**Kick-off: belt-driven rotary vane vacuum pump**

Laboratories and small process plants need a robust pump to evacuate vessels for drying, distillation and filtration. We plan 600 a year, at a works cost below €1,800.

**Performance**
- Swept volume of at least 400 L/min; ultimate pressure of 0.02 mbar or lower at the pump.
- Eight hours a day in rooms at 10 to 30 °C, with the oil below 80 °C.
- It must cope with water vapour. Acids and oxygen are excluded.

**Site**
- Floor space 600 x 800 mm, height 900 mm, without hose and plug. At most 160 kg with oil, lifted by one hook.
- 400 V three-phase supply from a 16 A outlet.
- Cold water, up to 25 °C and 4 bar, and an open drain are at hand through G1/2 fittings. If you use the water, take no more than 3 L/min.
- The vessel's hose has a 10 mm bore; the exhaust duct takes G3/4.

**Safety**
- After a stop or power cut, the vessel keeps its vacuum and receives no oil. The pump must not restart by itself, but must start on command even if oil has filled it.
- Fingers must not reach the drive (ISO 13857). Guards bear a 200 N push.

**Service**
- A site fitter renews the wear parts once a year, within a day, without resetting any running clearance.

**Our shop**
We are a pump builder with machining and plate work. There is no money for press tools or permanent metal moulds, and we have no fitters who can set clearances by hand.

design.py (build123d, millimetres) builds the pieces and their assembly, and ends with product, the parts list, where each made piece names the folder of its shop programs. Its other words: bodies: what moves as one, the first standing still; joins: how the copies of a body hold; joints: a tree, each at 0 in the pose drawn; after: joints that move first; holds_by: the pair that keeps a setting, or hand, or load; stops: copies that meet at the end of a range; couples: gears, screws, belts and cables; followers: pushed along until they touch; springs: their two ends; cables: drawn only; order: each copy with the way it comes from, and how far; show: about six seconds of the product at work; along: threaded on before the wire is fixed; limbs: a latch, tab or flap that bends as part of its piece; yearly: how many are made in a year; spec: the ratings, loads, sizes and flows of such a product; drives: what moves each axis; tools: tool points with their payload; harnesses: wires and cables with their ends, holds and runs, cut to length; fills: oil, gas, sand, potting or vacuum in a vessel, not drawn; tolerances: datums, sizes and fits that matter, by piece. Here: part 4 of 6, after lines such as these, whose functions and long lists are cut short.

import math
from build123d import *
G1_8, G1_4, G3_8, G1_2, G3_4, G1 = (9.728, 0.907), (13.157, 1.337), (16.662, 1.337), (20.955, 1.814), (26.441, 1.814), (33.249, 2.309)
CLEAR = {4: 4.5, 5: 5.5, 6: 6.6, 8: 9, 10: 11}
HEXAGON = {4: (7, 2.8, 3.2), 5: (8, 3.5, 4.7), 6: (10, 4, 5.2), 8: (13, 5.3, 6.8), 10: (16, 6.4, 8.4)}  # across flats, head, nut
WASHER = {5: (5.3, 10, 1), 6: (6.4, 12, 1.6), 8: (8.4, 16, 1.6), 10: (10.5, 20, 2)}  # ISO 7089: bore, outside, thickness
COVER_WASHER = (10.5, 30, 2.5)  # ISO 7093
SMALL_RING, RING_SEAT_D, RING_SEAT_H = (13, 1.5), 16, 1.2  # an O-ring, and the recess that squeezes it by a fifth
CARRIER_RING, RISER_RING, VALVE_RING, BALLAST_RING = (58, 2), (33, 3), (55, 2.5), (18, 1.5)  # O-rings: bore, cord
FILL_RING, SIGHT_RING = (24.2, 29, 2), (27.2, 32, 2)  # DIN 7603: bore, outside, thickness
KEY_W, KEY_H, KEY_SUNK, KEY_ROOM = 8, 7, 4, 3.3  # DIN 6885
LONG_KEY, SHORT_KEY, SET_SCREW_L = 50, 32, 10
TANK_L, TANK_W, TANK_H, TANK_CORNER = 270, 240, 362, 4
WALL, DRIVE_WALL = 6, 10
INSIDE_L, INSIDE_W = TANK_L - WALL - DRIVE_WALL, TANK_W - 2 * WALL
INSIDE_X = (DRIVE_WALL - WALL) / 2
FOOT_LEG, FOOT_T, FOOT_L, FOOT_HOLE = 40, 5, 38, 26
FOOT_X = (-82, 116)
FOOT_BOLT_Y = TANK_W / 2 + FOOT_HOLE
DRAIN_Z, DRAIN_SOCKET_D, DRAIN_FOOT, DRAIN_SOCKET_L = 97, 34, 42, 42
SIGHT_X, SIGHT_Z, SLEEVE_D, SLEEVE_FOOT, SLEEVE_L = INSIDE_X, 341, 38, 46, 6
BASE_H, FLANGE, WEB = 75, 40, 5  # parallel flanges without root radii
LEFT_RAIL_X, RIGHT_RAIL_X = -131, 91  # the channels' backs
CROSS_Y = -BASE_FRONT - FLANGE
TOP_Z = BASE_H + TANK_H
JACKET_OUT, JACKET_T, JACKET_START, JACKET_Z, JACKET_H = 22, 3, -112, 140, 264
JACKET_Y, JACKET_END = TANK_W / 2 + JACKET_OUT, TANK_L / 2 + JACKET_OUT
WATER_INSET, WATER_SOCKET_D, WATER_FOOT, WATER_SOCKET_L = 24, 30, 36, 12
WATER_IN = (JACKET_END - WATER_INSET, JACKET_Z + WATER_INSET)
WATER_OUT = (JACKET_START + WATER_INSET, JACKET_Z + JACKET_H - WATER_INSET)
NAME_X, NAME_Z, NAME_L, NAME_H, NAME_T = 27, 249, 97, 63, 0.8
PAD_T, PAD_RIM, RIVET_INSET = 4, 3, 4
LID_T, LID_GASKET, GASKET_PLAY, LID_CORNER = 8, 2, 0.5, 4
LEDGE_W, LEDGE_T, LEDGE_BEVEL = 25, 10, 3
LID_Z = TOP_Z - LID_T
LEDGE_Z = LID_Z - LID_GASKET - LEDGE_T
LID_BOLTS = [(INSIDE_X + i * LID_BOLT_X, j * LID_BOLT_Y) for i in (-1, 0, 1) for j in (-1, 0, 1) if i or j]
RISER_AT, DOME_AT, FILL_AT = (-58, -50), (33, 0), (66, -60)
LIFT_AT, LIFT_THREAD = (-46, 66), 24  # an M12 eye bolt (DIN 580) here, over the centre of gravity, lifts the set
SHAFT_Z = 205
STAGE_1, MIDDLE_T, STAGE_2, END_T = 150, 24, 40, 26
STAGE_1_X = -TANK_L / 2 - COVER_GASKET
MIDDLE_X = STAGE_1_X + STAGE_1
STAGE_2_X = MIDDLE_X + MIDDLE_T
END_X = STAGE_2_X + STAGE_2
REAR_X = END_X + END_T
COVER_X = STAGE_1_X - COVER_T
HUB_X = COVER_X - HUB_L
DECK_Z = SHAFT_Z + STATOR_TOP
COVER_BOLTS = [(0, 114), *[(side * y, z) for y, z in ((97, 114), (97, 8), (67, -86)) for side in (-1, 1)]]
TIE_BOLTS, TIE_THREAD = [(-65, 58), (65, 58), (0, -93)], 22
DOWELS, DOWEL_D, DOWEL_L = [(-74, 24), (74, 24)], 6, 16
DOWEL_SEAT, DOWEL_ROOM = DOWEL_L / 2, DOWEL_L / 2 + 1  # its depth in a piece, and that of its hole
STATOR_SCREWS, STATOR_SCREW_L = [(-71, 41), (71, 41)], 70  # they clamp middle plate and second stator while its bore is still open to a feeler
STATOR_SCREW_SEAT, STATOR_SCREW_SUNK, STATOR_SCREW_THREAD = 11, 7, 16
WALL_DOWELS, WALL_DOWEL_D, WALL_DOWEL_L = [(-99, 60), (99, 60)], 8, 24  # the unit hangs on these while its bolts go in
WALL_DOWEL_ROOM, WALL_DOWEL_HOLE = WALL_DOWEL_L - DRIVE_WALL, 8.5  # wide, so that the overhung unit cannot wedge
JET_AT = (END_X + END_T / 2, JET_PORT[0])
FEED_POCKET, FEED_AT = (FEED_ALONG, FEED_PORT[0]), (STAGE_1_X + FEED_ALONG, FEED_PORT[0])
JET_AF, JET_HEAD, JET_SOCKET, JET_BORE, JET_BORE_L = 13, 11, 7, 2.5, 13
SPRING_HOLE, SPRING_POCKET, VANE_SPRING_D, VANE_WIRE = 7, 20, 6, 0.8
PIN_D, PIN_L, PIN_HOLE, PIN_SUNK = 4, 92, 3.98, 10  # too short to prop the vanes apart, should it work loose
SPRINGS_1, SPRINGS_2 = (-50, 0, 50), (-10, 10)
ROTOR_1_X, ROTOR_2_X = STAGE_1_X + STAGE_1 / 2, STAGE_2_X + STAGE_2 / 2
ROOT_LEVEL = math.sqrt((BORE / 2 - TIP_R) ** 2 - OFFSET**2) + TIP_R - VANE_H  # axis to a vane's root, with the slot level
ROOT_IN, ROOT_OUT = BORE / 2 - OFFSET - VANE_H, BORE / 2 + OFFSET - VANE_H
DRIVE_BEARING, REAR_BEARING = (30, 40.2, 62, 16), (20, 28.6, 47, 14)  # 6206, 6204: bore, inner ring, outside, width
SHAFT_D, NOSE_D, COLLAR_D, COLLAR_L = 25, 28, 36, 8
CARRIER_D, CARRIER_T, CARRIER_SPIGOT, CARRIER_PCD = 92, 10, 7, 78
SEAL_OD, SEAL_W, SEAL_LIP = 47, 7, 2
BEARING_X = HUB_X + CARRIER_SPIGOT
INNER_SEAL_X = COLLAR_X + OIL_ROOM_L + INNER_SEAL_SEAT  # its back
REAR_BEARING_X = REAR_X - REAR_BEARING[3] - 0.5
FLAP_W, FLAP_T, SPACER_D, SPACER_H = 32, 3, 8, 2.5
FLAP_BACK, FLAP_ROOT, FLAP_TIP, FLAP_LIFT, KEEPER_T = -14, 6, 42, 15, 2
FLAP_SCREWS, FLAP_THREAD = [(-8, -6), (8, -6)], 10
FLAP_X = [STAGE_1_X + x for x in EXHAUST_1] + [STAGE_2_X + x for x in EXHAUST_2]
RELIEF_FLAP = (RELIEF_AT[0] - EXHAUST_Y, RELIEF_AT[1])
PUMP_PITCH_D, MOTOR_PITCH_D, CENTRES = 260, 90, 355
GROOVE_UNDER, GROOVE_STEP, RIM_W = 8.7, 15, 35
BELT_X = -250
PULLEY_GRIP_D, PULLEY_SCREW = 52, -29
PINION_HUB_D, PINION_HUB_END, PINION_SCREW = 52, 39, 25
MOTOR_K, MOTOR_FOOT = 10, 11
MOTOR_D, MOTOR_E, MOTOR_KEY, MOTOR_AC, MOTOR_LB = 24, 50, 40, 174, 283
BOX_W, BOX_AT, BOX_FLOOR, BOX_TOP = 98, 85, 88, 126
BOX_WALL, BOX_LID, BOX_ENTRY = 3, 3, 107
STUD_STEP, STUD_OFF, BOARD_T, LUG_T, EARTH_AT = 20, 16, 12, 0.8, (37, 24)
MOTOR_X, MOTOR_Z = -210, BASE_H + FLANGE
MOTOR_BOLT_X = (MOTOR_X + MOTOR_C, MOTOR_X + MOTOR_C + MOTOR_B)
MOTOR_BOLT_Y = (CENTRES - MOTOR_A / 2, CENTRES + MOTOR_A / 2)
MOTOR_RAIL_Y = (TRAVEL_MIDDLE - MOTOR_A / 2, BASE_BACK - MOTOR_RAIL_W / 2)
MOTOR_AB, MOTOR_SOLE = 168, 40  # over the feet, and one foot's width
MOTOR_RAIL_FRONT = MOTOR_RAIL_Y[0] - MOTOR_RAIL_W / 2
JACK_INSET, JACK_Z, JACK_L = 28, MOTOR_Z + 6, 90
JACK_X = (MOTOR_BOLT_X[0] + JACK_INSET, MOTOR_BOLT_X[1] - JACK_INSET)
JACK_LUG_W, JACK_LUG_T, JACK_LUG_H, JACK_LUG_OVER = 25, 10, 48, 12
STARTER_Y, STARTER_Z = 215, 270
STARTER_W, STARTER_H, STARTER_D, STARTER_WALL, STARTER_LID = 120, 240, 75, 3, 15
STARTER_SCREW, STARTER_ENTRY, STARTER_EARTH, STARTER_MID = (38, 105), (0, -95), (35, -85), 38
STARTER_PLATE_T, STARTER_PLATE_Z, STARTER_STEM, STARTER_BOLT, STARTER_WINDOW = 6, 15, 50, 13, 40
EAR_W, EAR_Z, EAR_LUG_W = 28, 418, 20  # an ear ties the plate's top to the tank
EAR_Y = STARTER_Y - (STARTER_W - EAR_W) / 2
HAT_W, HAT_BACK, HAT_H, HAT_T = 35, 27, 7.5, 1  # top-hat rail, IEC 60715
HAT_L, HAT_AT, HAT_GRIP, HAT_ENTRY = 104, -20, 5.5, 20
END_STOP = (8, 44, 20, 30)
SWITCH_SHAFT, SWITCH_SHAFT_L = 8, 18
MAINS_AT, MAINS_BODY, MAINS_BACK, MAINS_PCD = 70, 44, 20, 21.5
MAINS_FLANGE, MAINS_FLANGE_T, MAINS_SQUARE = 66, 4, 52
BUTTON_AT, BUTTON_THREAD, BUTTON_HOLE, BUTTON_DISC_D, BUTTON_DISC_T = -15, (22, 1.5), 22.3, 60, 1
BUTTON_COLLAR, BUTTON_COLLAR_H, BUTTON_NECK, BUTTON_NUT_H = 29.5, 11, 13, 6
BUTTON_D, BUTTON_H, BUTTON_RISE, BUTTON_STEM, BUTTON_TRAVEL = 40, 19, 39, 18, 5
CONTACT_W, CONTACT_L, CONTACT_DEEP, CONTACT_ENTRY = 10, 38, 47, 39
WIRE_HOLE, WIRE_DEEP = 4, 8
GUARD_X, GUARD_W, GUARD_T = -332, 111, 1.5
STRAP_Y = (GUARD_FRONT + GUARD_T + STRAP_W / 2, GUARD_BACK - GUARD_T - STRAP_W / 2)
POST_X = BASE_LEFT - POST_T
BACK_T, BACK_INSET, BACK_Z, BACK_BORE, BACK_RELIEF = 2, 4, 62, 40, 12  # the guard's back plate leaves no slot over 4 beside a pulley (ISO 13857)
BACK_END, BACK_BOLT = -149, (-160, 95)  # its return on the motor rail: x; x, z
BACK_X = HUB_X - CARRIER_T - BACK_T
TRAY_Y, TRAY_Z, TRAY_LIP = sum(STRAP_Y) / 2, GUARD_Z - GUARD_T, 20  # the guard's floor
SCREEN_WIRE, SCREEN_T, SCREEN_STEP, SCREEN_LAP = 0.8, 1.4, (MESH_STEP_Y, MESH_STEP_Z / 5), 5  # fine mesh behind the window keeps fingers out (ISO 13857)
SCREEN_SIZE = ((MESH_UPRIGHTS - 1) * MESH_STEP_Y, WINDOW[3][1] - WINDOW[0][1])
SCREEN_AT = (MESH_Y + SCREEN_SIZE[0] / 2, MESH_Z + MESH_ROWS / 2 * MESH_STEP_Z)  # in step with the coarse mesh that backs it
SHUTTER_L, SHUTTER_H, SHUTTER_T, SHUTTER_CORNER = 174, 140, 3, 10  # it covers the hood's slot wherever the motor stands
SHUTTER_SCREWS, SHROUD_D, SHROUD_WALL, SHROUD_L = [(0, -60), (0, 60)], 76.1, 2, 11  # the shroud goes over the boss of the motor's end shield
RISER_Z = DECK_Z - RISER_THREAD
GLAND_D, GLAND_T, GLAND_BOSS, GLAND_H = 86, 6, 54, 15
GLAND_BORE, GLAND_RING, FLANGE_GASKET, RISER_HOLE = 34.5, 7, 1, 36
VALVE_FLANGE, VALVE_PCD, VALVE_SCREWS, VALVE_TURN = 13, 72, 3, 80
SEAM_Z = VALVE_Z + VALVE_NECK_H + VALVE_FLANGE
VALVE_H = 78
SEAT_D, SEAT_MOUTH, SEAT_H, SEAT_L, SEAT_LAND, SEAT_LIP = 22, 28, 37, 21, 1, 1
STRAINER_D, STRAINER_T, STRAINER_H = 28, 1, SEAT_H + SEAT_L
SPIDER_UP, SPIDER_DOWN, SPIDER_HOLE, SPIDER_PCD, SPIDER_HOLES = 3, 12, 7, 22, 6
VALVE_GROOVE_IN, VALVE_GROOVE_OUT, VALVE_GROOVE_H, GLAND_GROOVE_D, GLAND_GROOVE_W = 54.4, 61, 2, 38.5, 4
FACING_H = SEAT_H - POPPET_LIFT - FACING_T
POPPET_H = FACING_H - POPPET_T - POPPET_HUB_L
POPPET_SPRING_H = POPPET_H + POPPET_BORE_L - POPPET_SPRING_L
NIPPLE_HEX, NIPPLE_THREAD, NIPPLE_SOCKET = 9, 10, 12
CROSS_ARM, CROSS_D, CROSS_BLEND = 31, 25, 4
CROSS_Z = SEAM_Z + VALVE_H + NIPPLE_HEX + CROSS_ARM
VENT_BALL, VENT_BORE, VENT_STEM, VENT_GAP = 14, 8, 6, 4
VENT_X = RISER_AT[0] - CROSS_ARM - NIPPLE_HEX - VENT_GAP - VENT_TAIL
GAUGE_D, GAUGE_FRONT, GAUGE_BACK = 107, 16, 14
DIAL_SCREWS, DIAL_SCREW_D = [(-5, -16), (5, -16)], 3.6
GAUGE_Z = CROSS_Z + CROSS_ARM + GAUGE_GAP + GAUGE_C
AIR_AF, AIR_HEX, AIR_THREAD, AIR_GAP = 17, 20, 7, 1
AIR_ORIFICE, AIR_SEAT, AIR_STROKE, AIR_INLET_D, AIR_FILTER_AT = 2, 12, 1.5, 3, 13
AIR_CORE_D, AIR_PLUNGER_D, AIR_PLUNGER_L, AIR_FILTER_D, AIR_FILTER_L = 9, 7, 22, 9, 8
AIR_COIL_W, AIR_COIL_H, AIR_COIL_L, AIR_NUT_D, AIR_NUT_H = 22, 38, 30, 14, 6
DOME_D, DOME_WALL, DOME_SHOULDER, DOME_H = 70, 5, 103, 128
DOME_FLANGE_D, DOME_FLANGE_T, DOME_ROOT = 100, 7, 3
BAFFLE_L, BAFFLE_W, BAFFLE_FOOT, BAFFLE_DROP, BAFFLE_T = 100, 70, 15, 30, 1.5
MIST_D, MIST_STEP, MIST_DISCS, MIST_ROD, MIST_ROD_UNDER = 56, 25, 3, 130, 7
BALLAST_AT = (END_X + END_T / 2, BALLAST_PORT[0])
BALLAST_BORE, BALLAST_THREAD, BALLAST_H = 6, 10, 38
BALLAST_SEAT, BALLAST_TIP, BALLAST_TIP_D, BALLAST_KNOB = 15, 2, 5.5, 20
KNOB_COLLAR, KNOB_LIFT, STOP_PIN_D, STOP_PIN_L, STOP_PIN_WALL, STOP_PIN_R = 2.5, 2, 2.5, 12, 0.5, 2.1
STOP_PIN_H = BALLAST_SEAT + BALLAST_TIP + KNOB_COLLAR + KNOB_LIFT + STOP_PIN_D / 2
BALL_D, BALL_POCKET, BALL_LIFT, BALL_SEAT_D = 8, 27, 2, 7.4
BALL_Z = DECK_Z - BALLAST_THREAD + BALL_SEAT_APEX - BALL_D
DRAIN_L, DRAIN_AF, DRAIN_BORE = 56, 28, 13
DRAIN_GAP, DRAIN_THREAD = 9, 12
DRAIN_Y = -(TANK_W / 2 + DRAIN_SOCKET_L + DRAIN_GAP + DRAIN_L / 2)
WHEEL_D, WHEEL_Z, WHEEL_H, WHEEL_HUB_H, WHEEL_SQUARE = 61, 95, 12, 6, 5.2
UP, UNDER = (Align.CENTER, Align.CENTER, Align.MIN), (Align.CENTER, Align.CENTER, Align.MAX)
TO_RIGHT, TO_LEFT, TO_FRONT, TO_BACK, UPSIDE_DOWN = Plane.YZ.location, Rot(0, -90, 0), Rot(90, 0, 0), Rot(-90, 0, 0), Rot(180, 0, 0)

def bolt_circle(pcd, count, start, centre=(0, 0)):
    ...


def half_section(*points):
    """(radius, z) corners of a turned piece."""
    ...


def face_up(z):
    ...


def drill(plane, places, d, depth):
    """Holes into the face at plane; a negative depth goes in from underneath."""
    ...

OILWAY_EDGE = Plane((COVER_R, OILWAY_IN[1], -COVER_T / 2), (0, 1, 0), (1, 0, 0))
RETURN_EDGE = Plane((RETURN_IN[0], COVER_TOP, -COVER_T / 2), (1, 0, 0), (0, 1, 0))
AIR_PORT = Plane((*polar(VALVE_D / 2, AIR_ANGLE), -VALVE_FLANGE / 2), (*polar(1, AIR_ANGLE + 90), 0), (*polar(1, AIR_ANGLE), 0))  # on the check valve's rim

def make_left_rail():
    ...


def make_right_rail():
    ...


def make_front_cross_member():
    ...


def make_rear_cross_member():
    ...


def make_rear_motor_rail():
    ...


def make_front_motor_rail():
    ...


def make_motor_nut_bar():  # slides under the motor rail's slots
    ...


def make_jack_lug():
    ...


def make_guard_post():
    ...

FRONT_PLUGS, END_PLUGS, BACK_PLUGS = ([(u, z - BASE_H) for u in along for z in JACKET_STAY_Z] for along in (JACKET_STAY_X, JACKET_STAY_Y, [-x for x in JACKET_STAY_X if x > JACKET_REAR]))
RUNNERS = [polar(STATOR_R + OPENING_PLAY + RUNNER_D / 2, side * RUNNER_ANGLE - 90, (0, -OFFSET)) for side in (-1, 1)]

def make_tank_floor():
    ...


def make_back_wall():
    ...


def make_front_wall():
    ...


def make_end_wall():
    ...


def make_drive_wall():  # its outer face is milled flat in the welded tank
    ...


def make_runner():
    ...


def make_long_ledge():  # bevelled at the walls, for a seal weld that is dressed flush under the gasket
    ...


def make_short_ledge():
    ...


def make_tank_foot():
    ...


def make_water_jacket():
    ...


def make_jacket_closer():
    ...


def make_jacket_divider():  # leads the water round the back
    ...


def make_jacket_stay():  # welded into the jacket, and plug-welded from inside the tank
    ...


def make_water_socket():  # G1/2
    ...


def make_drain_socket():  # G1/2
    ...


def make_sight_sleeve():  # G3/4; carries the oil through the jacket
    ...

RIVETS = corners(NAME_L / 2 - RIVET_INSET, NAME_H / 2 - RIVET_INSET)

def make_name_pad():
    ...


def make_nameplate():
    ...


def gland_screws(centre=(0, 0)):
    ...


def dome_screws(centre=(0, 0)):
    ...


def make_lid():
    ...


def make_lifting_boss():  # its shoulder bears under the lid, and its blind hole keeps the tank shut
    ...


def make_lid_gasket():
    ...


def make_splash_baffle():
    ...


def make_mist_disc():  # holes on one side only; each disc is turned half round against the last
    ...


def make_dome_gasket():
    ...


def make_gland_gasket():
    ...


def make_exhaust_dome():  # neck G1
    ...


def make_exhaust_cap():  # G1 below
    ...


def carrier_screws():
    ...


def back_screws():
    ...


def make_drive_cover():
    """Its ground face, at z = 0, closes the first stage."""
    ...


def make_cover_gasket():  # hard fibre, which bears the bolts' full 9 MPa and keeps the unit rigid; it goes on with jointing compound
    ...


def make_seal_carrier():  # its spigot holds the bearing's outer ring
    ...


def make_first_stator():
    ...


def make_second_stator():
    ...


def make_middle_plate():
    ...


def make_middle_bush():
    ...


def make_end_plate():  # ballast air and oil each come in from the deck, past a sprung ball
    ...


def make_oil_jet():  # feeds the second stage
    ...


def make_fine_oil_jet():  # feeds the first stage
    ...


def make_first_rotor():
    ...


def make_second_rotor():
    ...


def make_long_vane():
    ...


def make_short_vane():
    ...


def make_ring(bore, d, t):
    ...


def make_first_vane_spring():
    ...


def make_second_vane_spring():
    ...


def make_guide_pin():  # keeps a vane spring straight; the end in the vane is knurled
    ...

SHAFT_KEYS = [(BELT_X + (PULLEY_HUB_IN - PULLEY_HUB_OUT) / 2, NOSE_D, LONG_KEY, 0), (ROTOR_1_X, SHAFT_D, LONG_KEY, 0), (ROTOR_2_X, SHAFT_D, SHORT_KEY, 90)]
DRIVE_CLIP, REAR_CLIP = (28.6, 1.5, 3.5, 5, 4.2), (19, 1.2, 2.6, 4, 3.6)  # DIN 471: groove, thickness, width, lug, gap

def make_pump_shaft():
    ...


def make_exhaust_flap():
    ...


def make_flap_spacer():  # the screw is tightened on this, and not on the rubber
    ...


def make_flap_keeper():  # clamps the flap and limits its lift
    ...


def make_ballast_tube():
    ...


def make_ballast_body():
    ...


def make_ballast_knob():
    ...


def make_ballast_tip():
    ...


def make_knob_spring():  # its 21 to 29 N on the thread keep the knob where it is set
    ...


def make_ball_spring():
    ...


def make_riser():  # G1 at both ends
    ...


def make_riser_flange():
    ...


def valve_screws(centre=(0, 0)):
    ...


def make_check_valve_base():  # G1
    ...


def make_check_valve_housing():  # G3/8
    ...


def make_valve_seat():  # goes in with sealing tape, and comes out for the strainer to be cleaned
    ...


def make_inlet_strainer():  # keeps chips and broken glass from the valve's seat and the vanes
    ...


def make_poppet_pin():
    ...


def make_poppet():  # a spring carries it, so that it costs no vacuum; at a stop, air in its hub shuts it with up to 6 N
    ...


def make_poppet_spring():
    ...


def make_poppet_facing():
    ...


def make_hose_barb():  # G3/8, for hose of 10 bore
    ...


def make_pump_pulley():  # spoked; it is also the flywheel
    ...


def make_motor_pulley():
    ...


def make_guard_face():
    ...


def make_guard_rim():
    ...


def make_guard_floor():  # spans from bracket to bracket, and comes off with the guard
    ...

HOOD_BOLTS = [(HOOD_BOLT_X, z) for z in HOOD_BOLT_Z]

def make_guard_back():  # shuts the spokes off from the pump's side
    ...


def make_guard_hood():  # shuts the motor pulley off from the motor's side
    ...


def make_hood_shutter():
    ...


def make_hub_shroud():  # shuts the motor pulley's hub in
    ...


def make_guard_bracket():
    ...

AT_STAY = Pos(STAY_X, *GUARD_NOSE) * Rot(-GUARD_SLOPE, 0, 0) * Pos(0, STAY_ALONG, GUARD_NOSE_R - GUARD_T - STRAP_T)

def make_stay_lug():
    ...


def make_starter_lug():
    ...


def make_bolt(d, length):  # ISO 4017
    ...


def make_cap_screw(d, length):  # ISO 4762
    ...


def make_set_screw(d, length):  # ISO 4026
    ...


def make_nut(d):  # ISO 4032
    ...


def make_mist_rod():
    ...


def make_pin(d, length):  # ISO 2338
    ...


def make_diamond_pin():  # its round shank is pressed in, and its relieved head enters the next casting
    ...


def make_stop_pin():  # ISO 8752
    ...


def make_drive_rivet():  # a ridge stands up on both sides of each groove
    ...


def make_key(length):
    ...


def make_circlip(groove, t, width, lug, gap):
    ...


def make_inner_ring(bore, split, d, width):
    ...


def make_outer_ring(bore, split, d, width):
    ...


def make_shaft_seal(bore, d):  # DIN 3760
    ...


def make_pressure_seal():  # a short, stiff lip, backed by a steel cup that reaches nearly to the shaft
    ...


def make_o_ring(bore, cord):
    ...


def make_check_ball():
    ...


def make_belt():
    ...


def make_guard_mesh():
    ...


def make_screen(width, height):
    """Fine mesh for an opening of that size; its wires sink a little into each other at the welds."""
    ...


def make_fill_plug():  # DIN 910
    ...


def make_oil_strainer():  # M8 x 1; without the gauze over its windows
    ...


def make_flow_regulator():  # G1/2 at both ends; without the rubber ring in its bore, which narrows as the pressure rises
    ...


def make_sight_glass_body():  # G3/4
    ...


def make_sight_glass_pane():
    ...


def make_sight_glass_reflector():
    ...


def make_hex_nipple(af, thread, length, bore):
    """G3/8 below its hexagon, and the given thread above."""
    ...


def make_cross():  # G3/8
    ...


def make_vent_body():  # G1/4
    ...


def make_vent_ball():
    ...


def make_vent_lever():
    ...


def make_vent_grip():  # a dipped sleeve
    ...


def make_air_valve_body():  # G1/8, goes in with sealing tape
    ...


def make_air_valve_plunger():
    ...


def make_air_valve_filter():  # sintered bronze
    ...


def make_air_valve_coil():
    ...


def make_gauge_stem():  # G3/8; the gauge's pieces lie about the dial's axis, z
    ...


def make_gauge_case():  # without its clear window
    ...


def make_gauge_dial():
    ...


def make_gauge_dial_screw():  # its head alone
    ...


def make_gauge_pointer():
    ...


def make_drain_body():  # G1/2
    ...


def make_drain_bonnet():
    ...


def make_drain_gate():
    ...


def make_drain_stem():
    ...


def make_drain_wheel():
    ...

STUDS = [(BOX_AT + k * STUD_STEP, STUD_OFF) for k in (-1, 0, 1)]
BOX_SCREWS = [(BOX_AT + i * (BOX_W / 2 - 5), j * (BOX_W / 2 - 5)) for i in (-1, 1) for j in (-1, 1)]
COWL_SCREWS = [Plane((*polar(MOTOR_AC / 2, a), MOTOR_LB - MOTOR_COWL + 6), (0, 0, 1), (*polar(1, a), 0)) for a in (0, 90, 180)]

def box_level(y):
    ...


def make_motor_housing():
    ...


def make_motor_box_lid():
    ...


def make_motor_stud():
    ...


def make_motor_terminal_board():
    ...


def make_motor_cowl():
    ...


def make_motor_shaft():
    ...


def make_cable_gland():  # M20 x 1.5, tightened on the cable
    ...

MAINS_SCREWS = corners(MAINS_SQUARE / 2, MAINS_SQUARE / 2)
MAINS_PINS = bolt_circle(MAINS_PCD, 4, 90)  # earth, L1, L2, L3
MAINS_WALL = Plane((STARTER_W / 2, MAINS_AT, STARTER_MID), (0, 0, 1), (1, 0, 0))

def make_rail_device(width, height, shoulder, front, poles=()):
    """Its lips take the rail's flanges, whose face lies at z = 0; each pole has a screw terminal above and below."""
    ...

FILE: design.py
def make_starter_knob():
    with BuildPart() as knob:
        revolve(half_section((0, -SWITCH_SHAFT_L), (SWITCH_SHAFT / 2, -SWITCH_SHAFT_L), (SWITCH_SHAFT / 2, 0), (20, 0), (20, 5, 2), (0, 5)), Axis.Z)
        with BuildSketch():
            SlotOverall(36, 10)
        extrude(amount=20)
        fillet(knob.edges().group_by(Axis.Z)[-1], 2)
    return knob.part


def make_mains_inlet():  # IEC 60309, 16 A, three poles and earth, 6 h
    with BuildPart() as inlet:
        with BuildSketch():
            RectangleRounded(MAINS_FLANGE, MAINS_FLANGE, 6)
        extrude(amount=MAINS_FLANGE_T)
        revolve(half_section((0, 0), (27, 0), (27, 10), (24.5, 10), (24.5, 47), (21.5, 47), (21.5, 10), (0, 10)), Axis.Z)
        Cylinder(MAINS_BODY / 2, MAINS_BACK, align=UNDER)
        with Locations((0, 24.5)):
            Cylinder(2.5, 44, align=UP)  # the key
        for k, place in enumerate(MAINS_PINS):
            with Locations(place):
                Cylinder(2.5 if k else 3.5, 46, align=UP)
        drill(Plane.XY, MAINS_SCREWS, CLEAR[4], -MAINS_FLANGE_T)
        drill(face_up(-MAINS_BACK), MAINS_PINS, WIRE_HOLE, -WIRE_DEEP)
    return inlet.part


def make_stop_button_body():  # for a 22.3 hole, IEC 60947-5-1
    r = BUTTON_THREAD[0] / 2
    with BuildPart() as body:
        revolve(half_section((0, -BUTTON_NECK), (r, -BUTTON_NECK), (r, 0), (BUTTON_COLLAR / 2, 0), (BUTTON_COLLAR / 2, BUTTON_COLLAR_H, 1.2), (0, BUTTON_COLLAR_H)), Axis.Z)
        drill(face_up(BUTTON_COLLAR_H), [(0, 0)], BUTTON_STEM + 0.2, BUTTON_COLLAR_H + BUTTON_TRAVEL)
    return body.part


def make_stop_button_head():
    under = BUTTON_RISE - BUTTON_H
    with BuildPart() as head:
        revolve(half_section((0, 0), (BUTTON_STEM / 2, 0), (BUTTON_STEM / 2, under), (BUTTON_D / 2, under, 1.5), (BUTTON_D / 2, BUTTON_RISE, BUTTON_H / 2), (0, BUTTON_RISE)), Axis.Z)
    return head.part


def make_stop_button_nut():
    with BuildPart() as nut:
        add(make_ring(BUTTON_THREAD[0], BUTTON_COLLAR, BUTTON_NUT_H))
        drill(Plane.XY, bolt_circle(BUTTON_COLLAR, 12, 15), 3, -BUTTON_NUT_H)
    return nut.part


def make_stop_button_contacts():
    with BuildPart() as contacts:
        with BuildSketch(face_up(-BUTTON_NECK)):
            RectangleRounded(BUTTON_COLLAR, BUTTON_COLLAR, 2)
        extrude(amount=-6)
        with Locations((0, 0, -BUTTON_NECK)):
            Box(CONTACT_L, CONTACT_W, CONTACT_DEEP - BUTTON_NECK, align=UNDER)
        for side in (-1, 1):
            drill(Plane.YZ.offset(side * CONTACT_L / 2), [(0, -CONTACT_ENTRY)], WIRE_HOLE, side * WIRE_DEEP)
    return contacts.part


# ---------------------------------------------------------------- places


def on_shaft(x, place=(0, 0)):
    """A place in the pumping unit, with z along the shaft."""
    return Pos(x, place[0], SHAFT_Z + place[1]) * TO_RIGHT


def key_place(x, d, length, turn):
    return Pos(x, 0, SHAFT_Z) * Rot(turn, 0, 0) * Pos(0, 0, d / 2 - KEY_SUNK)


def in_starter(u, v, depth):
    """A point of the starter, at that depth from its back."""
    return [RIGHT_RAIL_X + depth, STARTER_Y + u, STARTER_Z + v]


def in_air_valve(up, along):
    return list((AT_AIR * Pos(0, up, along)).position)


FOOT_BOLTS = [(x, s * FOOT_BOLT_Y) for s in (-1, 1) for x in FOOT_X]
MOTOR_BOLTS = [(x, y) for y in MOTOR_BOLT_Y for x in MOTOR_BOLT_X]
TERMINALS = [[MOTOR_X + x, CENTRES + y, SHAFT_Z + BOX_FLOOR + BOARD_T] for x, y in STUDS] + [[MOTOR_X + BOX_AT + EARTH_AT[0], CENTRES + EARTH_AT[1], SHAFT_Z + BOX_FLOOR + 3]]
EARTH_LUG = STARTER_WALL + HEXAGON[5][2]
BUTTON_SEAT = STARTER_H / 2 + BUTTON_DISC_T
MOTOR_GLAND = (MOTOR_X + BOX_AT, CENTRES - BOX_W / 2 - 5, SHAFT_Z + BOX_ENTRY)
BALLS = [("check ball", BALLAST_AT), ("oil ball", JET_AT), ("feed ball", FEED_AT)]
MIST_Z = [TOP_Z + MIST_STEP * (k + 1) for k in range(MIST_DISCS)]
BAFFLE_Z = LID_Z - BAFFLE_DROP
AT_MOTOR = on_shaft(MOTOR_X, (CENTRES, 0))

AT_STARTER = Pos(RIGHT_RAIL_X, STARTER_Y, STARTER_Z) * TO_RIGHT
AT_HAT = AT_STARTER * Pos(0, HAT_AT, STARTER_WALL + HAT_H)
AT_MAINS = AT_STARTER * MAINS_WALL.location
AT_BUTTON = Pos(*in_starter(BUTTON_AT, BUTTON_SEAT, STARTER_MID))
AT_SIGHT = Pos(SIGHT_X, -JACKET_Y - SLEEVE_L - SIGHT_RING[2], SIGHT_Z) * TO_FRONT * Rot(0, 0, 30)
AT_GAUGE = Pos(*RISER_AT, GAUGE_Z) * TO_FRONT
AT_VENT = Pos(VENT_X, RISER_AT[1], CROSS_Z)
AT_AIR = Pos(*RISER_AT, SEAM_Z) * AIR_PORT.offset(AIR_GAP).location
AT_DRAIN = Pos(0, DRAIN_Y, DRAIN_Z)
AT_FRONT_WALL, AT_END_WALL = Pos(0, -INSIDE_W / 2, BASE_H) * TO_FRONT, Pos(TANK_L / 2 - WALL, 0, BASE_H) * TO_RIGHT
AT_BACK_WALL = Rot(0, 0, 180) * AT_FRONT_WALL
AT_SHUTTER = on_shaft(BACK_X + BACK_T, (CENTRES, 0))
AT_EAR = Pos(RIGHT_RAIL_X, EAR_Y, EAR_Z) * TO_RIGHT
AT_FLAPS = [*[Pos(x, 0, DECK_Z) for x in FLAP_X], on_shaft(REAR_X, RELIEF_FLAP) * Rot(0, 0, -90)]
WALL_PLUGS = [(AT_FRONT_WALL, FRONT_PLUGS), (AT_END_WALL, END_PLUGS), (AT_BACK_WALL, BACK_PLUGS)]
W5, W6, W8, W10 = (sizes[2] for sizes in WASHER.values())

if __name__ == "__main__":
    jack_lug, guard_post, long_ledge, short_ledge, tank_foot = make_jack_lug(), make_guard_post(), make_long_ledge(), make_short_ledge(), make_tank_foot()
    jacket_closer, water_socket, drive_rivet, guard_bracket = make_jacket_closer(), make_water_socket(), make_drive_rivet(), make_guard_bracket()
    long_vane, short_vane, first_spring, second_spring = make_long_vane(), make_short_vane(), make_first_vane_spring(), make_second_vane_spring()
    flap, spacer, keeper, mist_disc, belt, long_key = make_exhaust_flap(), make_flap_spacer(), make_flap_keeper(), make_mist_disc(), make_belt(), make_key(LONG_KEY)
    washer_5, washer_6, washer_8, washer_10, cover_washer = (make_ring(*sizes) for sizes in (*WASHER.values(), COVER_WASHER))
    nut_6, nut_8, dowel, guide_pin, cable_gland = make_nut(6), make_nut(8), make_pin(DOWEL_D, DOWEL_L), make_guide_pin(), make_cable_gland()
    bolt_6x20, bolt_8x20, bolt_8x30, bolt_10x35, bolt_10x40, bolt_10x110 = (make_bolt(*size) for size in ((6, 20), (8, 20), (8, 30), (10, 35), (10, 40), (10, 110)))
    screw_4x12, screw_4x20, screw_5x10, screw_5x12, screw_5x16, screw_6x20 = (make_cap_screw(*size) for size in ((4, 12), (4, 20), (5, 10), (5, 12), (5, 16), (6, 20)))
    set_screw, nut_4, nut_bar, long_dowel = make_set_screw(8, SET_SCREW_L), make_nut(4), make_motor_nut_bar(), make_pin(DOWEL_D, MIDDLE_T + DOWEL_L)
    wall_dowel, small_ring, jack_screw = make_pin(WALL_DOWEL_D, WALL_DOWEL_L), make_o_ring(*SMALL_RING), make_bolt(8, JACK_L)
    nut_5, bolt_6x16, bolt_8x25, end_stop = make_nut(5), make_bolt(6, 16), make_bolt(8, 25), make_rail_device(*END_STOP)
    runner, jacket_stay, ball_spring, check_ball, dial_screw = make_runner(), make_jacket_stay(), make_ball_spring(), make_check_ball(), make_gauge_dial_screw()
    oilway_plug, oil_strainer, stator_screw = make_set_screw(10, SET_SCREW_L), make_oil_strainer(), make_cap_screw(6, STATOR_SCREW_L)
    diamond_pin = make_diamond_pin()

    assembly = Compound(children=[
        Pos(LEFT_RAIL_X, 0, 0) * make_left_rail(),  # Left rail-1
        Pos(RIGHT_RAIL_X, 0, 0) * make_right_rail(),  # Right rail-1
        Pos(0, -CROSS_Y, 0) * make_front_cross_member(),  # Front cross member-1
        Pos(0, CROSS_Y, 0) * make_rear_cross_member(),  # Rear cross member-1
        Pos(0, MOTOR_RAIL_Y[0], MOTOR_Z) * make_front_motor_rail(),  # Front motor rail-1
        Pos(0, MOTOR_RAIL_Y[1], MOTOR_Z) * make_rear_motor_rail(),  # Rear motor rail-1
        *[Pos(x, MOTOR_RAIL_FRONT, JACK_Z) * TO_FRONT * jack_lug for x in JACK_X],  # Jack lug
        *[Pos(POST_X, y, 0) * TO_RIGHT * guard_post for y in STRAP_Y],  # Guard post

        Pos(INSIDE_X, 0, BASE_H) * make_tank_floor(),  # Tank floor-1
        on_shaft(-TANK_L / 2) * make_drive_wall(),  # Drive wall-1
        AT_END_WALL * make_end_wall(),  # End wall-1
        AT_FRONT_WALL * make_front_wall(),  # Front wall-1
        AT_BACK_WALL * make_back_wall(),  # Back wall-1
        *[on_shaft(DRIVE_WALL - TANK_L / 2, p) * runner for p in RUNNERS],  # Runner
        *[Pos(INSIDE_X, 0, LEDGE_Z) * Rot(0, 0, a) * Pos(0, (INSIDE_W - LEDGE_W) / 2) * long_ledge for a in (180, 0)],  # Long ledge
        *[Pos(INSIDE_X, 0, LEDGE_Z) * Rot(0, 0, a) * Pos((INSIDE_L - LEDGE_W) / 2, 0) * short_ledge for a in (180, 0)],  # Short ledge
        *[Pos(x, 0, BASE_H) * Rot(0, 0, a) * Pos(0, TANK_W / 2) * tank_foot for a in (180, 0) for x in FOOT_X],  # Tank foot
        AT_STAY * make_stay_lug(),  # Stay lug-1
        AT_EAR * Pos(0, 0, -STARTER_PLATE_T) * make_starter_lug(),  # Starter lug-1
        Pos(0, 0, JACKET_Z) * make_water_jacket(),  # Water jacket-1
        *[Pos(0, 0, z) * jacket_closer for z in (JACKET_Z, JACKET_Z + JACKET_H - JACKET_T)],  # Jacket closer
        Pos(0, 0, JACKET_Z + (JACKET_H - JACKET_T) / 2) * make_jacket_divider(),  # Jacket divider-1
        *[wall * Pos(*p, WALL) * jacket_stay for wall, plugs in WALL_PLUGS for p in plugs],  # Jacket stay
        *[Pos(x, -JACKET_Y, z) * TO_FRONT * water_socket for x, z in (WATER_IN, WATER_OUT)],  # Water socket
        Pos(0, -TANK_W / 2, DRAIN_Z) * TO_FRONT * make_drain_socket(),  # Drain socket-1
        Pos(SIGHT_X, -JACKET_Y, SIGHT_Z) * TO_FRONT * make_sight_sleeve(),  # Sight sleeve-1
        Pos(NAME_X, -JACKET_Y, NAME_Z) * TO_FRONT * make_name_pad(),  # Name pad-1
        Pos(NAME_X, -JACKET_Y - PAD_T, NAME_Z) * TO_FRONT * make_nameplate(),  # Nameplate-1
        *[Pos(NAME_X + x, -JACKET_Y - PAD_T - NAME_T, NAME_Z + z) * TO_FRONT * drive_rivet for x, z in RIVETS],  # Drive rivet
        *[Pos(*p, BASE_H + FOOT_T) * washer_8 for p in FOOT_BOLTS],  # Foot washer
        *[Pos(*p, BASE_H + FOOT_T + W8) * bolt_8x30 for p in FOOT_BOLTS],  # Foot bolt
        *[Pos(*p, BASE_H - WEB - W8) * washer_8 for p in FOOT_BOLTS],  # Foot nut washer
        *[Pos(*p, BASE_H - WEB - W8) * UPSIDE_DOWN * nut_8 for p in FOOT_BOLTS],  # Foot nut

        on_shaft(STAGE_1_X) * make_drive_cover(),  # Drive cover-1
        on_shaft(STAGE_1_X) * make_cover_gasket(),  # Cover gasket-1
        *[on_shaft(-TANK_L / 2 - WALL_DOWEL_ROOM, p) * wall_dowel for p in WALL_DOWELS],  # Wall dowel
        *[on_shaft(STAGE_1_X - RING_SEAT_H / 2, p) * small_ring for p in TIE_BOLTS],  # Stator bolt O-ring
        *[on_shaft(COVER_X, p) * UPSIDE_DOWN * cover_washer for p in COVER_BOLTS + TIE_BOLTS],  # Cover washer
        *[on_shaft(COVER_X - COVER_WASHER[2], p) * UPSIDE_DOWN * Rot(0, 0, 30) * bolt_10x35 for p in COVER_BOLTS],  # Cover bolt
        *[on_shaft(COVER_X - COVER_WASHER[2], p) * UPSIDE_DOWN * Rot(0, 0, 30) * bolt_10x40 for p in TIE_BOLTS],  # Stator bolt
        *[on_shaft(STAGE_1_X) * edge.location * oilway_plug for edge in (OILWAY_EDGE, RETURN_EDGE)],  # Oilway plug
        on_shaft(0) * make_pump_shaft(),  # Pump shaft-1
        on_shaft(BEARING_X) * make_inner_ring(*DRIVE_BEARING),  # Drive bearing inner-1
        on_shaft(BEARING_X) * make_outer_ring(*DRIVE_BEARING),  # Drive bearing outer-1
        on_shaft(BEARING_X - DRIVE_CLIP[1]) * make_circlip(*DRIVE_CLIP),  # Drive circlip-1
        on_shaft(HUB_X) * make_seal_carrier(),  # Seal carrier-1
        on_shaft(HUB_X + CARRIER_SPIGOT / 2) * make_o_ring(*CARRIER_RING),  # Carrier O-ring-1
        on_shaft(HUB_X - CARRIER_T + SEAL_LIP) * make_shaft_seal(DRIVE_BEARING[0], SEAL_OD),  # Shaft seal-1
        on_shaft(INNER_SEAL_X) * UPSIDE_DOWN * make_pressure_seal(),  # Inner shaft seal-1
        *[on_shaft(HUB_X - CARRIER_T, p) * UPSIDE_DOWN * screw_6x20 for p in carrier_screws()],  # Carrier screw
        *[key_place(*key) * long_key for key in SHAFT_KEYS[:2]],  # Long key
        key_place(*SHAFT_KEYS[2]) * make_key(SHORT_KEY),  # Short key-1
        on_shaft(ROTOR_1_X) * make_first_rotor(),  # First rotor-1
        on_shaft(ROTOR_2_X) * Rot(0, 0, 90) * make_second_rotor(),  # Second rotor-1
        *[Pos(ROTOR_1_X, 0, SHAFT_Z) * way * Pos(0, 0, ROOT_LEVEL) * long_vane for way in (TO_FRONT, TO_BACK)],  # Long vane
        Pos(ROTOR_2_X, 0, SHAFT_Z + ROOT_IN) * short_vane,  # Short vane-1
        Pos(ROTOR_2_X, 0, SHAFT_Z - ROOT_OUT) * UPSIDE_DOWN * short_vane,  # Short vane-2
        *[Pos(ROTOR_1_X + x, -ROOT_LEVEL - SPRING_POCKET, SHAFT_Z) * TO_BACK * first_spring for x in SPRINGS_1],  # First vane spring
        *[Pos(ROTOR_2_X + x, 0, SHAFT_Z + ROOT_IN + SPRING_POCKET) * UPSIDE_DOWN * second_spring for x in SPRINGS_2],  # Second vane spring
        *[Pos(ROTOR_1_X + x, -ROOT_LEVEL - SPRING_POCKET - PIN_SUNK, SHAFT_Z) * TO_BACK * guide_pin for x in SPRINGS_1],  # Guide pin
        *[Pos(ROTOR_2_X + x, 0, SHAFT_Z - ROOT_OUT - SPRING_POCKET - PIN_SUNK) * guide_pin for x in SPRINGS_2],  # Guide pin
        on_shaft(STAGE_1_X) * make_first_stator(),  # First stator-1
        on_shaft(MIDDLE_X) * make_middle_plate(),  # Middle plate-1
        on_shaft(MIDDLE_X + MIDDLE_T / 2) * Rot(0, 0, 180) * make_middle_bush(),  # Middle bush-1
        on_shaft(STAGE_2_X) * make_second_stator(),  # Second stator-1
        *[on_shaft(END_X - STATOR_SCREW_SUNK, p) * stator_screw for p in STATOR_SCREWS],  # Stator screw
        on_shaft(END_X) * make_end_plate(),  # End plate-1
        *[on_shaft(x - DOWEL_SEAT, DOWELS[0]) * dowel for x in (STAGE_1_X, END_X)],  # Dowel
        on_shaft(MIDDLE_X - DOWEL_SEAT, DOWELS[0]) * long_dowel,  # Long dowel-1
        *[on_shaft(x, DOWELS[1]) * Rot(a, 0, 0) * Pos(0, 0, -DOWEL_SEAT) * diamond_pin for x, a in ((STAGE_1_X, 0), (MIDDLE_X, 180), (STAGE_2_X, 0), (END_X, 180))],  # Diamond pin
        *[on_shaft(REAR_X, p) * washer_10 for p in TIE_BOLTS],  # Tie washer
        *[on_shaft(REAR_X + W10, p) * bolt_10x110 for p in TIE_BOLTS],  # Tie bolt
        on_shaft(REAR_BEARING_X) * make_inner_ring(*REAR_BEARING),  # Rear bearing inner-1
        on_shaft(REAR_BEARING_X) * make_outer_ring(*REAR_BEARING),  # Rear bearing outer-1
        on_shaft(REAR_BEARING_X + REAR_BEARING[3]) * make_circlip(*REAR_CLIP),  # Rear circlip-1
        Pos(*JET_AT, DECK_Z - BALLAST_THREAD) * make_oil_jet(),  # Oil jet-1
        Pos(*FEED_AT, DECK_Z - BALLAST_THREAD) * make_fine_oil_jet(),  # Fine oil jet-1
        *[Pos(*p, DECK_Z + JET_HEAD) * oil_strainer for p in (JET_AT, FEED_AT)],  # Oil strainer
        *[at * flap for at in AT_FLAPS],  # Exhaust flap
        *[at * Pos(*p) * spacer for at in AT_FLAPS for p in FLAP_SCREWS],  # Flap spacer
        *[at * Pos(0, 0, SPACER_H) * keeper for at in AT_FLAPS],  # Flap keeper
        *[at * Pos(*p, SPACER_H + KEEPER_T) * screw_5x12 for at in AT_FLAPS for p in FLAP_SCREWS],  # Flap screw

        Pos(0, 0, LID_Z - LID_GASKET) * make_lid_gasket(),  # Lid gasket-1
        Pos(0, 0, LID_Z) * make_lid(),  # Lid-1
        Pos(*LIFT_AT, TOP_Z) * make_lifting_boss(),  # Lifting boss-1
        *[Pos(*p, TOP_Z) * washer_8 for p in LID_BOLTS],  # Lid washer
        *[Pos(*p, TOP_Z + W8) * bolt_8x20 for p in LID_BOLTS],  # Lid bolt
        Pos(*DOME_AT, LID_Z) * make_splash_baffle(),  # Splash baffle-1
        Pos(*DOME_AT, BAFFLE_Z - MIST_ROD_UNDER + MIST_ROD) * make_mist_rod(),  # Mist rod-1
        *[Pos(*DOME_AT, z) * Rot(0, 0, 180 * k) * mist_disc for k, z in enumerate(MIST_Z)],  # Mist disc
        *[Pos(*DOME_AT, z) * side * nut_6 for z in (BAFFLE_Z, *MIST_Z) for side in (UPSIDE_DOWN, Pos(0, 0, BAFFLE_T))],  # Mist nut
        Pos(*DOME_AT, TOP_Z) * make_dome_gasket(),  # Dome gasket-1
        Pos(*DOME_AT, TOP_Z + FLANGE_GASKET) * make_exhaust_dome(),  # Exhaust dome-1
        *[Pos(*p, TOP_Z + FLANGE_GASKET + DOME_FLANGE_T) * screw_5x16 for p in dome_screws(DOME_AT)],  # Dome screw
        Pos(*DOME_AT, TOP_Z + FLANGE_GASKET + DOME_H) * make_exhaust_cap(),  # Exhaust cap-1
        Pos(*FILL_AT, TOP_Z) * make_ring(*FILL_RING),  # Fill plug ring-1
        Pos(*FILL_AT, TOP_Z + FILL_RING[2]) * make_fill_plug(),  # Fill plug-1

        *[Pos(*p, DECK_Z - BALL_POCKET) * ball_spring for _, p in BALLS],  # Ball spring
        *[Pos(*p, BALL_Z) * check_ball for _, p in BALLS],  # Check ball
        Pos(*BALLAST_AT, DECK_Z - BALLAST_THREAD) * make_ballast_tube(),  # Ballast tube-1
        Pos(*BALLAST_AT, TOP_Z + RING_SEAT_H / 2) * make_o_ring(*BALLAST_RING),  # Ballast O-ring-1
        Pos(*BALLAST_AT, TOP_Z) * make_ballast_body(),  # Ballast body-1
        Pos(*BALLAST_AT, TOP_Z + BALLAST_SEAT) * make_ballast_tip(),  # Ballast tip-1
        Pos(*BALLAST_AT, TOP_Z + BALLAST_SEAT + BALLAST_TIP) * make_ballast_knob(),  # Ballast knob-1
        Pos(*BALLAST_AT, TOP_Z + BALLAST_H) * make_knob_spring(),  # Knob spring-1
        Pos(*BALLAST_AT, TOP_Z + STOP_PIN_H) * TO_BACK * Pos(0, 0, STOP_PIN_R) * make_stop_pin(),  # Stop pin-1

        Pos(*RISER_AT, RISER_Z) * make_riser(),  # Riser-1
        Pos(*RISER_AT, TOP_Z) * make_gland_gasket(),  # Gland gasket-1
        Pos(*RISER_AT, TOP_Z + FLANGE_GASKET) * make_riser_flange(),  # Riser flange-1
        Pos(*RISER_AT, TOP_Z + FLANGE_GASKET + GLAND_RING) * make_o_ring(*RISER_RING),  # Riser O-ring-1
        *[Pos(*p, TOP_Z + FLANGE_GASKET + GLAND_T) * screw_5x16 for p in gland_screws(RISER_AT)],  # Flange screw
        Pos(*RISER_AT, SEAM_Z) * make_check_valve_base(),  # Check valve base-1
        Pos(*RISER_AT, SEAM_Z - VALVE_GROOVE_H / 2) * make_o_ring(*VALVE_RING),  # Check valve O-ring-1
        Pos(*RISER_AT, SEAM_Z + SPIDER_UP) * make_poppet_pin(),  # Poppet pin-1
        Pos(*RISER_AT, SEAM_Z + POPPET_SPRING_H) * make_poppet_spring(),  # Poppet spring-1
        Pos(*RISER_AT, SEAM_Z + POPPET_H) * make_poppet(),  # Poppet-1
        Pos(*RISER_AT, SEAM_Z + FACING_H) * make_poppet_facing(),  # Poppet facing-1
        Pos(*RISER_AT, SEAM_Z) * make_check_valve_housing(),  # Check valve housing-1
        Pos(*RISER_AT, SEAM_Z + STRAINER_H) * make_inlet_strainer(),  # Inlet strainer-1
        Pos(*RISER_AT, SEAM_Z + SEAT_H) * make_valve_seat(),  # Valve seat-1
        *[Pos(*p, SEAM_Z - VALVE_FLANGE) * UPSIDE_DOWN * screw_6x20 for p in valve_screws(RISER_AT)],  # Check valve screw
        AT_AIR * make_air_valve_body(),  # Air valve body-1
        AT_AIR * make_air_valve_plunger(),  # Air valve plunger-1
        AT_AIR * Pos(0, AIR_AF / 2, AIR_FILTER_AT) * TO_BACK * make_air_valve_filter(),  # Air valve filter-1
        AT_AIR * make_air_valve_coil(),  # Air valve coil-1
        AT_AIR * Pos(0, 0, AIR_HEX + AIR_COIL_L) * make_ring(AIR_CORE_D, AIR_NUT_D, AIR_NUT_H),  # Air valve nut-1
        Pos(*RISER_AT, SEAM_Z + VALVE_H) * make_hex_nipple(22, G3_8, NIPPLE_THREAD, 11),  # Stack nipple-1
        Pos(*RISER_AT, CROSS_Z) * make_cross(),  # Cross-1
        Pos(RISER_AT[0] + CROSS_ARM, RISER_AT[1], CROSS_Z) * TO_RIGHT * Rot(0, 0, 30) * make_hose_barb(),  # Hose barb-1
        Pos(RISER_AT[0] - CROSS_ARM, RISER_AT[1], CROSS_Z) * TO_LEFT * make_hex_nipple(19, G1_4, NIPPLE_THREAD + VENT_GAP, VENT_BORE),  # Vent nipple-1
        AT_VENT * make_vent_body(),  # Vent body-1
        AT_VENT * make_vent_ball(),  # Vent ball-1
        AT_VENT * make_vent_lever(),  # Vent lever-1
        AT_VENT * make_vent_grip(),  # Vent grip-1
        AT_GAUGE * make_gauge_stem(),  # Gauge stem-1
        AT_GAUGE * make_gauge_case(),  # Gauge case-1
        AT_GAUGE * make_gauge_dial(),  # Gauge dial-1
        *[AT_GAUGE * Pos(*p, GAUGE_FRONT - 6) * dial_screw for p in DIAL_SCREWS],  # Gauge dial screw
        AT_GAUGE * make_gauge_pointer(),  # Gauge pointer-1

        AT_SIGHT * UPSIDE_DOWN * make_ring(*SIGHT_RING),  # Sight glass ring-1
        AT_SIGHT * make_sight_glass_body(),  # Sight glass body-1
        AT_SIGHT * make_sight_glass_reflector(),  # Sight glass reflector-1
        AT_SIGHT * make_sight_glass_pane(),  # Sight glass pane-1
        AT_DRAIN * Pos(0, DRAIN_L / 2 - DRAIN_THREAD) * TO_BACK * make_ring(15, G1_2[0], 2 * DRAIN_THREAD + DRAIN_GAP),  # Drain nipple-1
        AT_DRAIN * make_drain_body(),  # Drain body-1
        AT_DRAIN * make_drain_bonnet(),  # Drain bonnet-1
        AT_DRAIN * make_drain_gate(),  # Drain gate-1
        AT_DRAIN * make_drain_stem(),  # Drain stem-1
        AT_DRAIN * Pos(0, 0, WHEEL_Z) * make_drain_wheel(),  # Drain wheel-1
        AT_DRAIN * Pos(0, 0, WHEEL_Z + WHEEL_HUB_H) * nut_5,  # Drain wheel nut-1
        Pos(WATER_IN[0], -JACKET_Y - WATER_SOCKET_L, WATER_IN[1]) * TO_FRONT * make_flow_regulator(),  # Flow regulator-1

        AT_MOTOR * make_motor_housing(),  # Motor housing-1
        AT_MOTOR * make_motor_cowl(),  # Motor cowl-1
        AT_MOTOR * make_motor_shaft(),  # Motor shaft-1
        AT_MOTOR * make_motor_box_lid(),  # Motor box lid-1
        *[AT_MOTOR * box_level(BOX_TOP + BOX_LID).location * Pos(*p) * screw_4x12 for p in BOX_SCREWS],  # Motor cover screw
        *[AT_MOTOR * seat.location * screw_4x12 for seat in COWL_SCREWS],  # Motor cover screw
        AT_MOTOR * make_motor_terminal_board(),  # Motor terminal board-1
        Pos(*TERMINALS[-1]) * make_motor_stud(),  # Motor earth stud-1
        *[Pos(*p, z + LUG_T) * nut_4 for *p, z in TERMINALS],  # Terminal nut

        *[Pos(sum(MOTOR_BOLT_X) / 2, y, MOTOR_Z - WEB) * nut_bar for y in MOTOR_BOLT_Y],  # Motor nut bar
        *[Pos(*p, MOTOR_Z + MOTOR_FOOT) * washer_8 for p in MOTOR_BOLTS],  # Motor washer
        *[Pos(*p, MOTOR_Z + MOTOR_FOOT + W8) * bolt_8x30 for p in MOTOR_BOLTS],  # Motor bolt
        *[Pos(x, CENTRES - MOTOR_AB / 2 - JACK_L, JACK_Z) * TO_FRONT * jack_screw for x in JACK_X],  # Jack screw
        *[Pos(x, MOTOR_RAIL_FRONT - JACK_LUG_T, JACK_Z) * TO_FRONT * nut_8 for x in JACK_X],  # Jack lock nut
        on_shaft(BELT_X) * make_pump_pulley(),  # Pump pulley-1
        on_shaft(BELT_X, (CENTRES, 0)) * make_motor_pulley(),  # Motor pulley-1
        Pos(BELT_X + PULLEY_SCREW, 0, SHAFT_Z + NOSE_D / 2 - KEY_SUNK + KEY_H + SET_SCREW_L) * set_screw,  # Set screw-1
        Pos(BELT_X + PINION_SCREW, CENTRES, SHAFT_Z + MOTOR_D / 2 - KEY_SUNK + KEY_H + SET_SCREW_L) * set_screw,  # Set screw-2
        *[on_shaft(BELT_X + s * GROOVE_STEP / 2) * belt for s in (1, -1)],  # V-belt

        Pos(GUARD_X, 0, 0) * TO_RIGHT * make_guard_face(),  # Guard face-1
        Pos(GUARD_X + GUARD_T, 0, 0) * TO_RIGHT * make_guard_rim(),  # Guard rim-1
        Pos(GUARD_X + GUARD_T, *SCREEN_AT) * TO_RIGHT * make_screen(*SCREEN_SIZE),  # Window screen-1
        Pos(GUARD_X + GUARD_T + SCREEN_T, 0, 0) * TO_RIGHT * make_guard_mesh(),  # Guard mesh-1
        Pos(GUARD_X + GUARD_T, TRAY_Y, TRAY_Z) * make_guard_floor(),  # Guard floor-1
        on_shaft(BACK_X) * make_guard_back(),  # Guard back-1
        *[on_shaft(BACK_X, p) * UPSIDE_DOWN * screw_5x10 for p in back_screws()],  # Guard back screw
        Pos(BACK_BOLT[0], MOTOR_RAIL_FRONT - BACK_T, BACK_BOLT[1]) * TO_FRONT * washer_6,  # Guard back washer-1
        Pos(BACK_BOLT[0], MOTOR_RAIL_FRONT - BACK_T - W6, BACK_BOLT[1]) * TO_FRONT * bolt_6x16,  # Guard back bolt-1
        Pos(BACK_BOLT[0], MOTOR_RAIL_FRONT + WEB, BACK_BOLT[1]) * TO_BACK * nut_6,  # Guard back nut-1
        on_shaft(BACK_X) * make_guard_hood(),  # Guard hood-1
        AT_SHUTTER * make_hood_shutter(),  # Hood shutter-1
        AT_SHUTTER * Pos(0, 0, SHUTTER_T) * make_hub_shroud(),  # Hub shroud-1
        *[AT_SHUTTER * Pos(*p, -BACK_T) * UPSIDE_DOWN * washer_5 for p in SHUTTER_SCREWS],  # Shutter washer
        *[AT_SHUTTER * Pos(*p, -BACK_T - W5) * UPSIDE_DOWN * screw_5x10 for p in SHUTTER_SCREWS],  # Shutter screw
        *[Pos(x, MOTOR_RAIL_FRONT, z) * way * Pos(0, 0, BACK_T) * washer_6 for way in (TO_FRONT, TO_BACK) for x, z in HOOD_BOLTS],  # Hood washer
        *[Pos(x, MOTOR_RAIL_FRONT - BACK_T - W6, z) * TO_FRONT * bolt_6x16 for x, z in HOOD_BOLTS],  # Hood bolt
        *[Pos(x, MOTOR_RAIL_FRONT + BACK_T + W6, z) * TO_BACK * nut_6 for x, z in HOOD_BOLTS],  # Hood nut
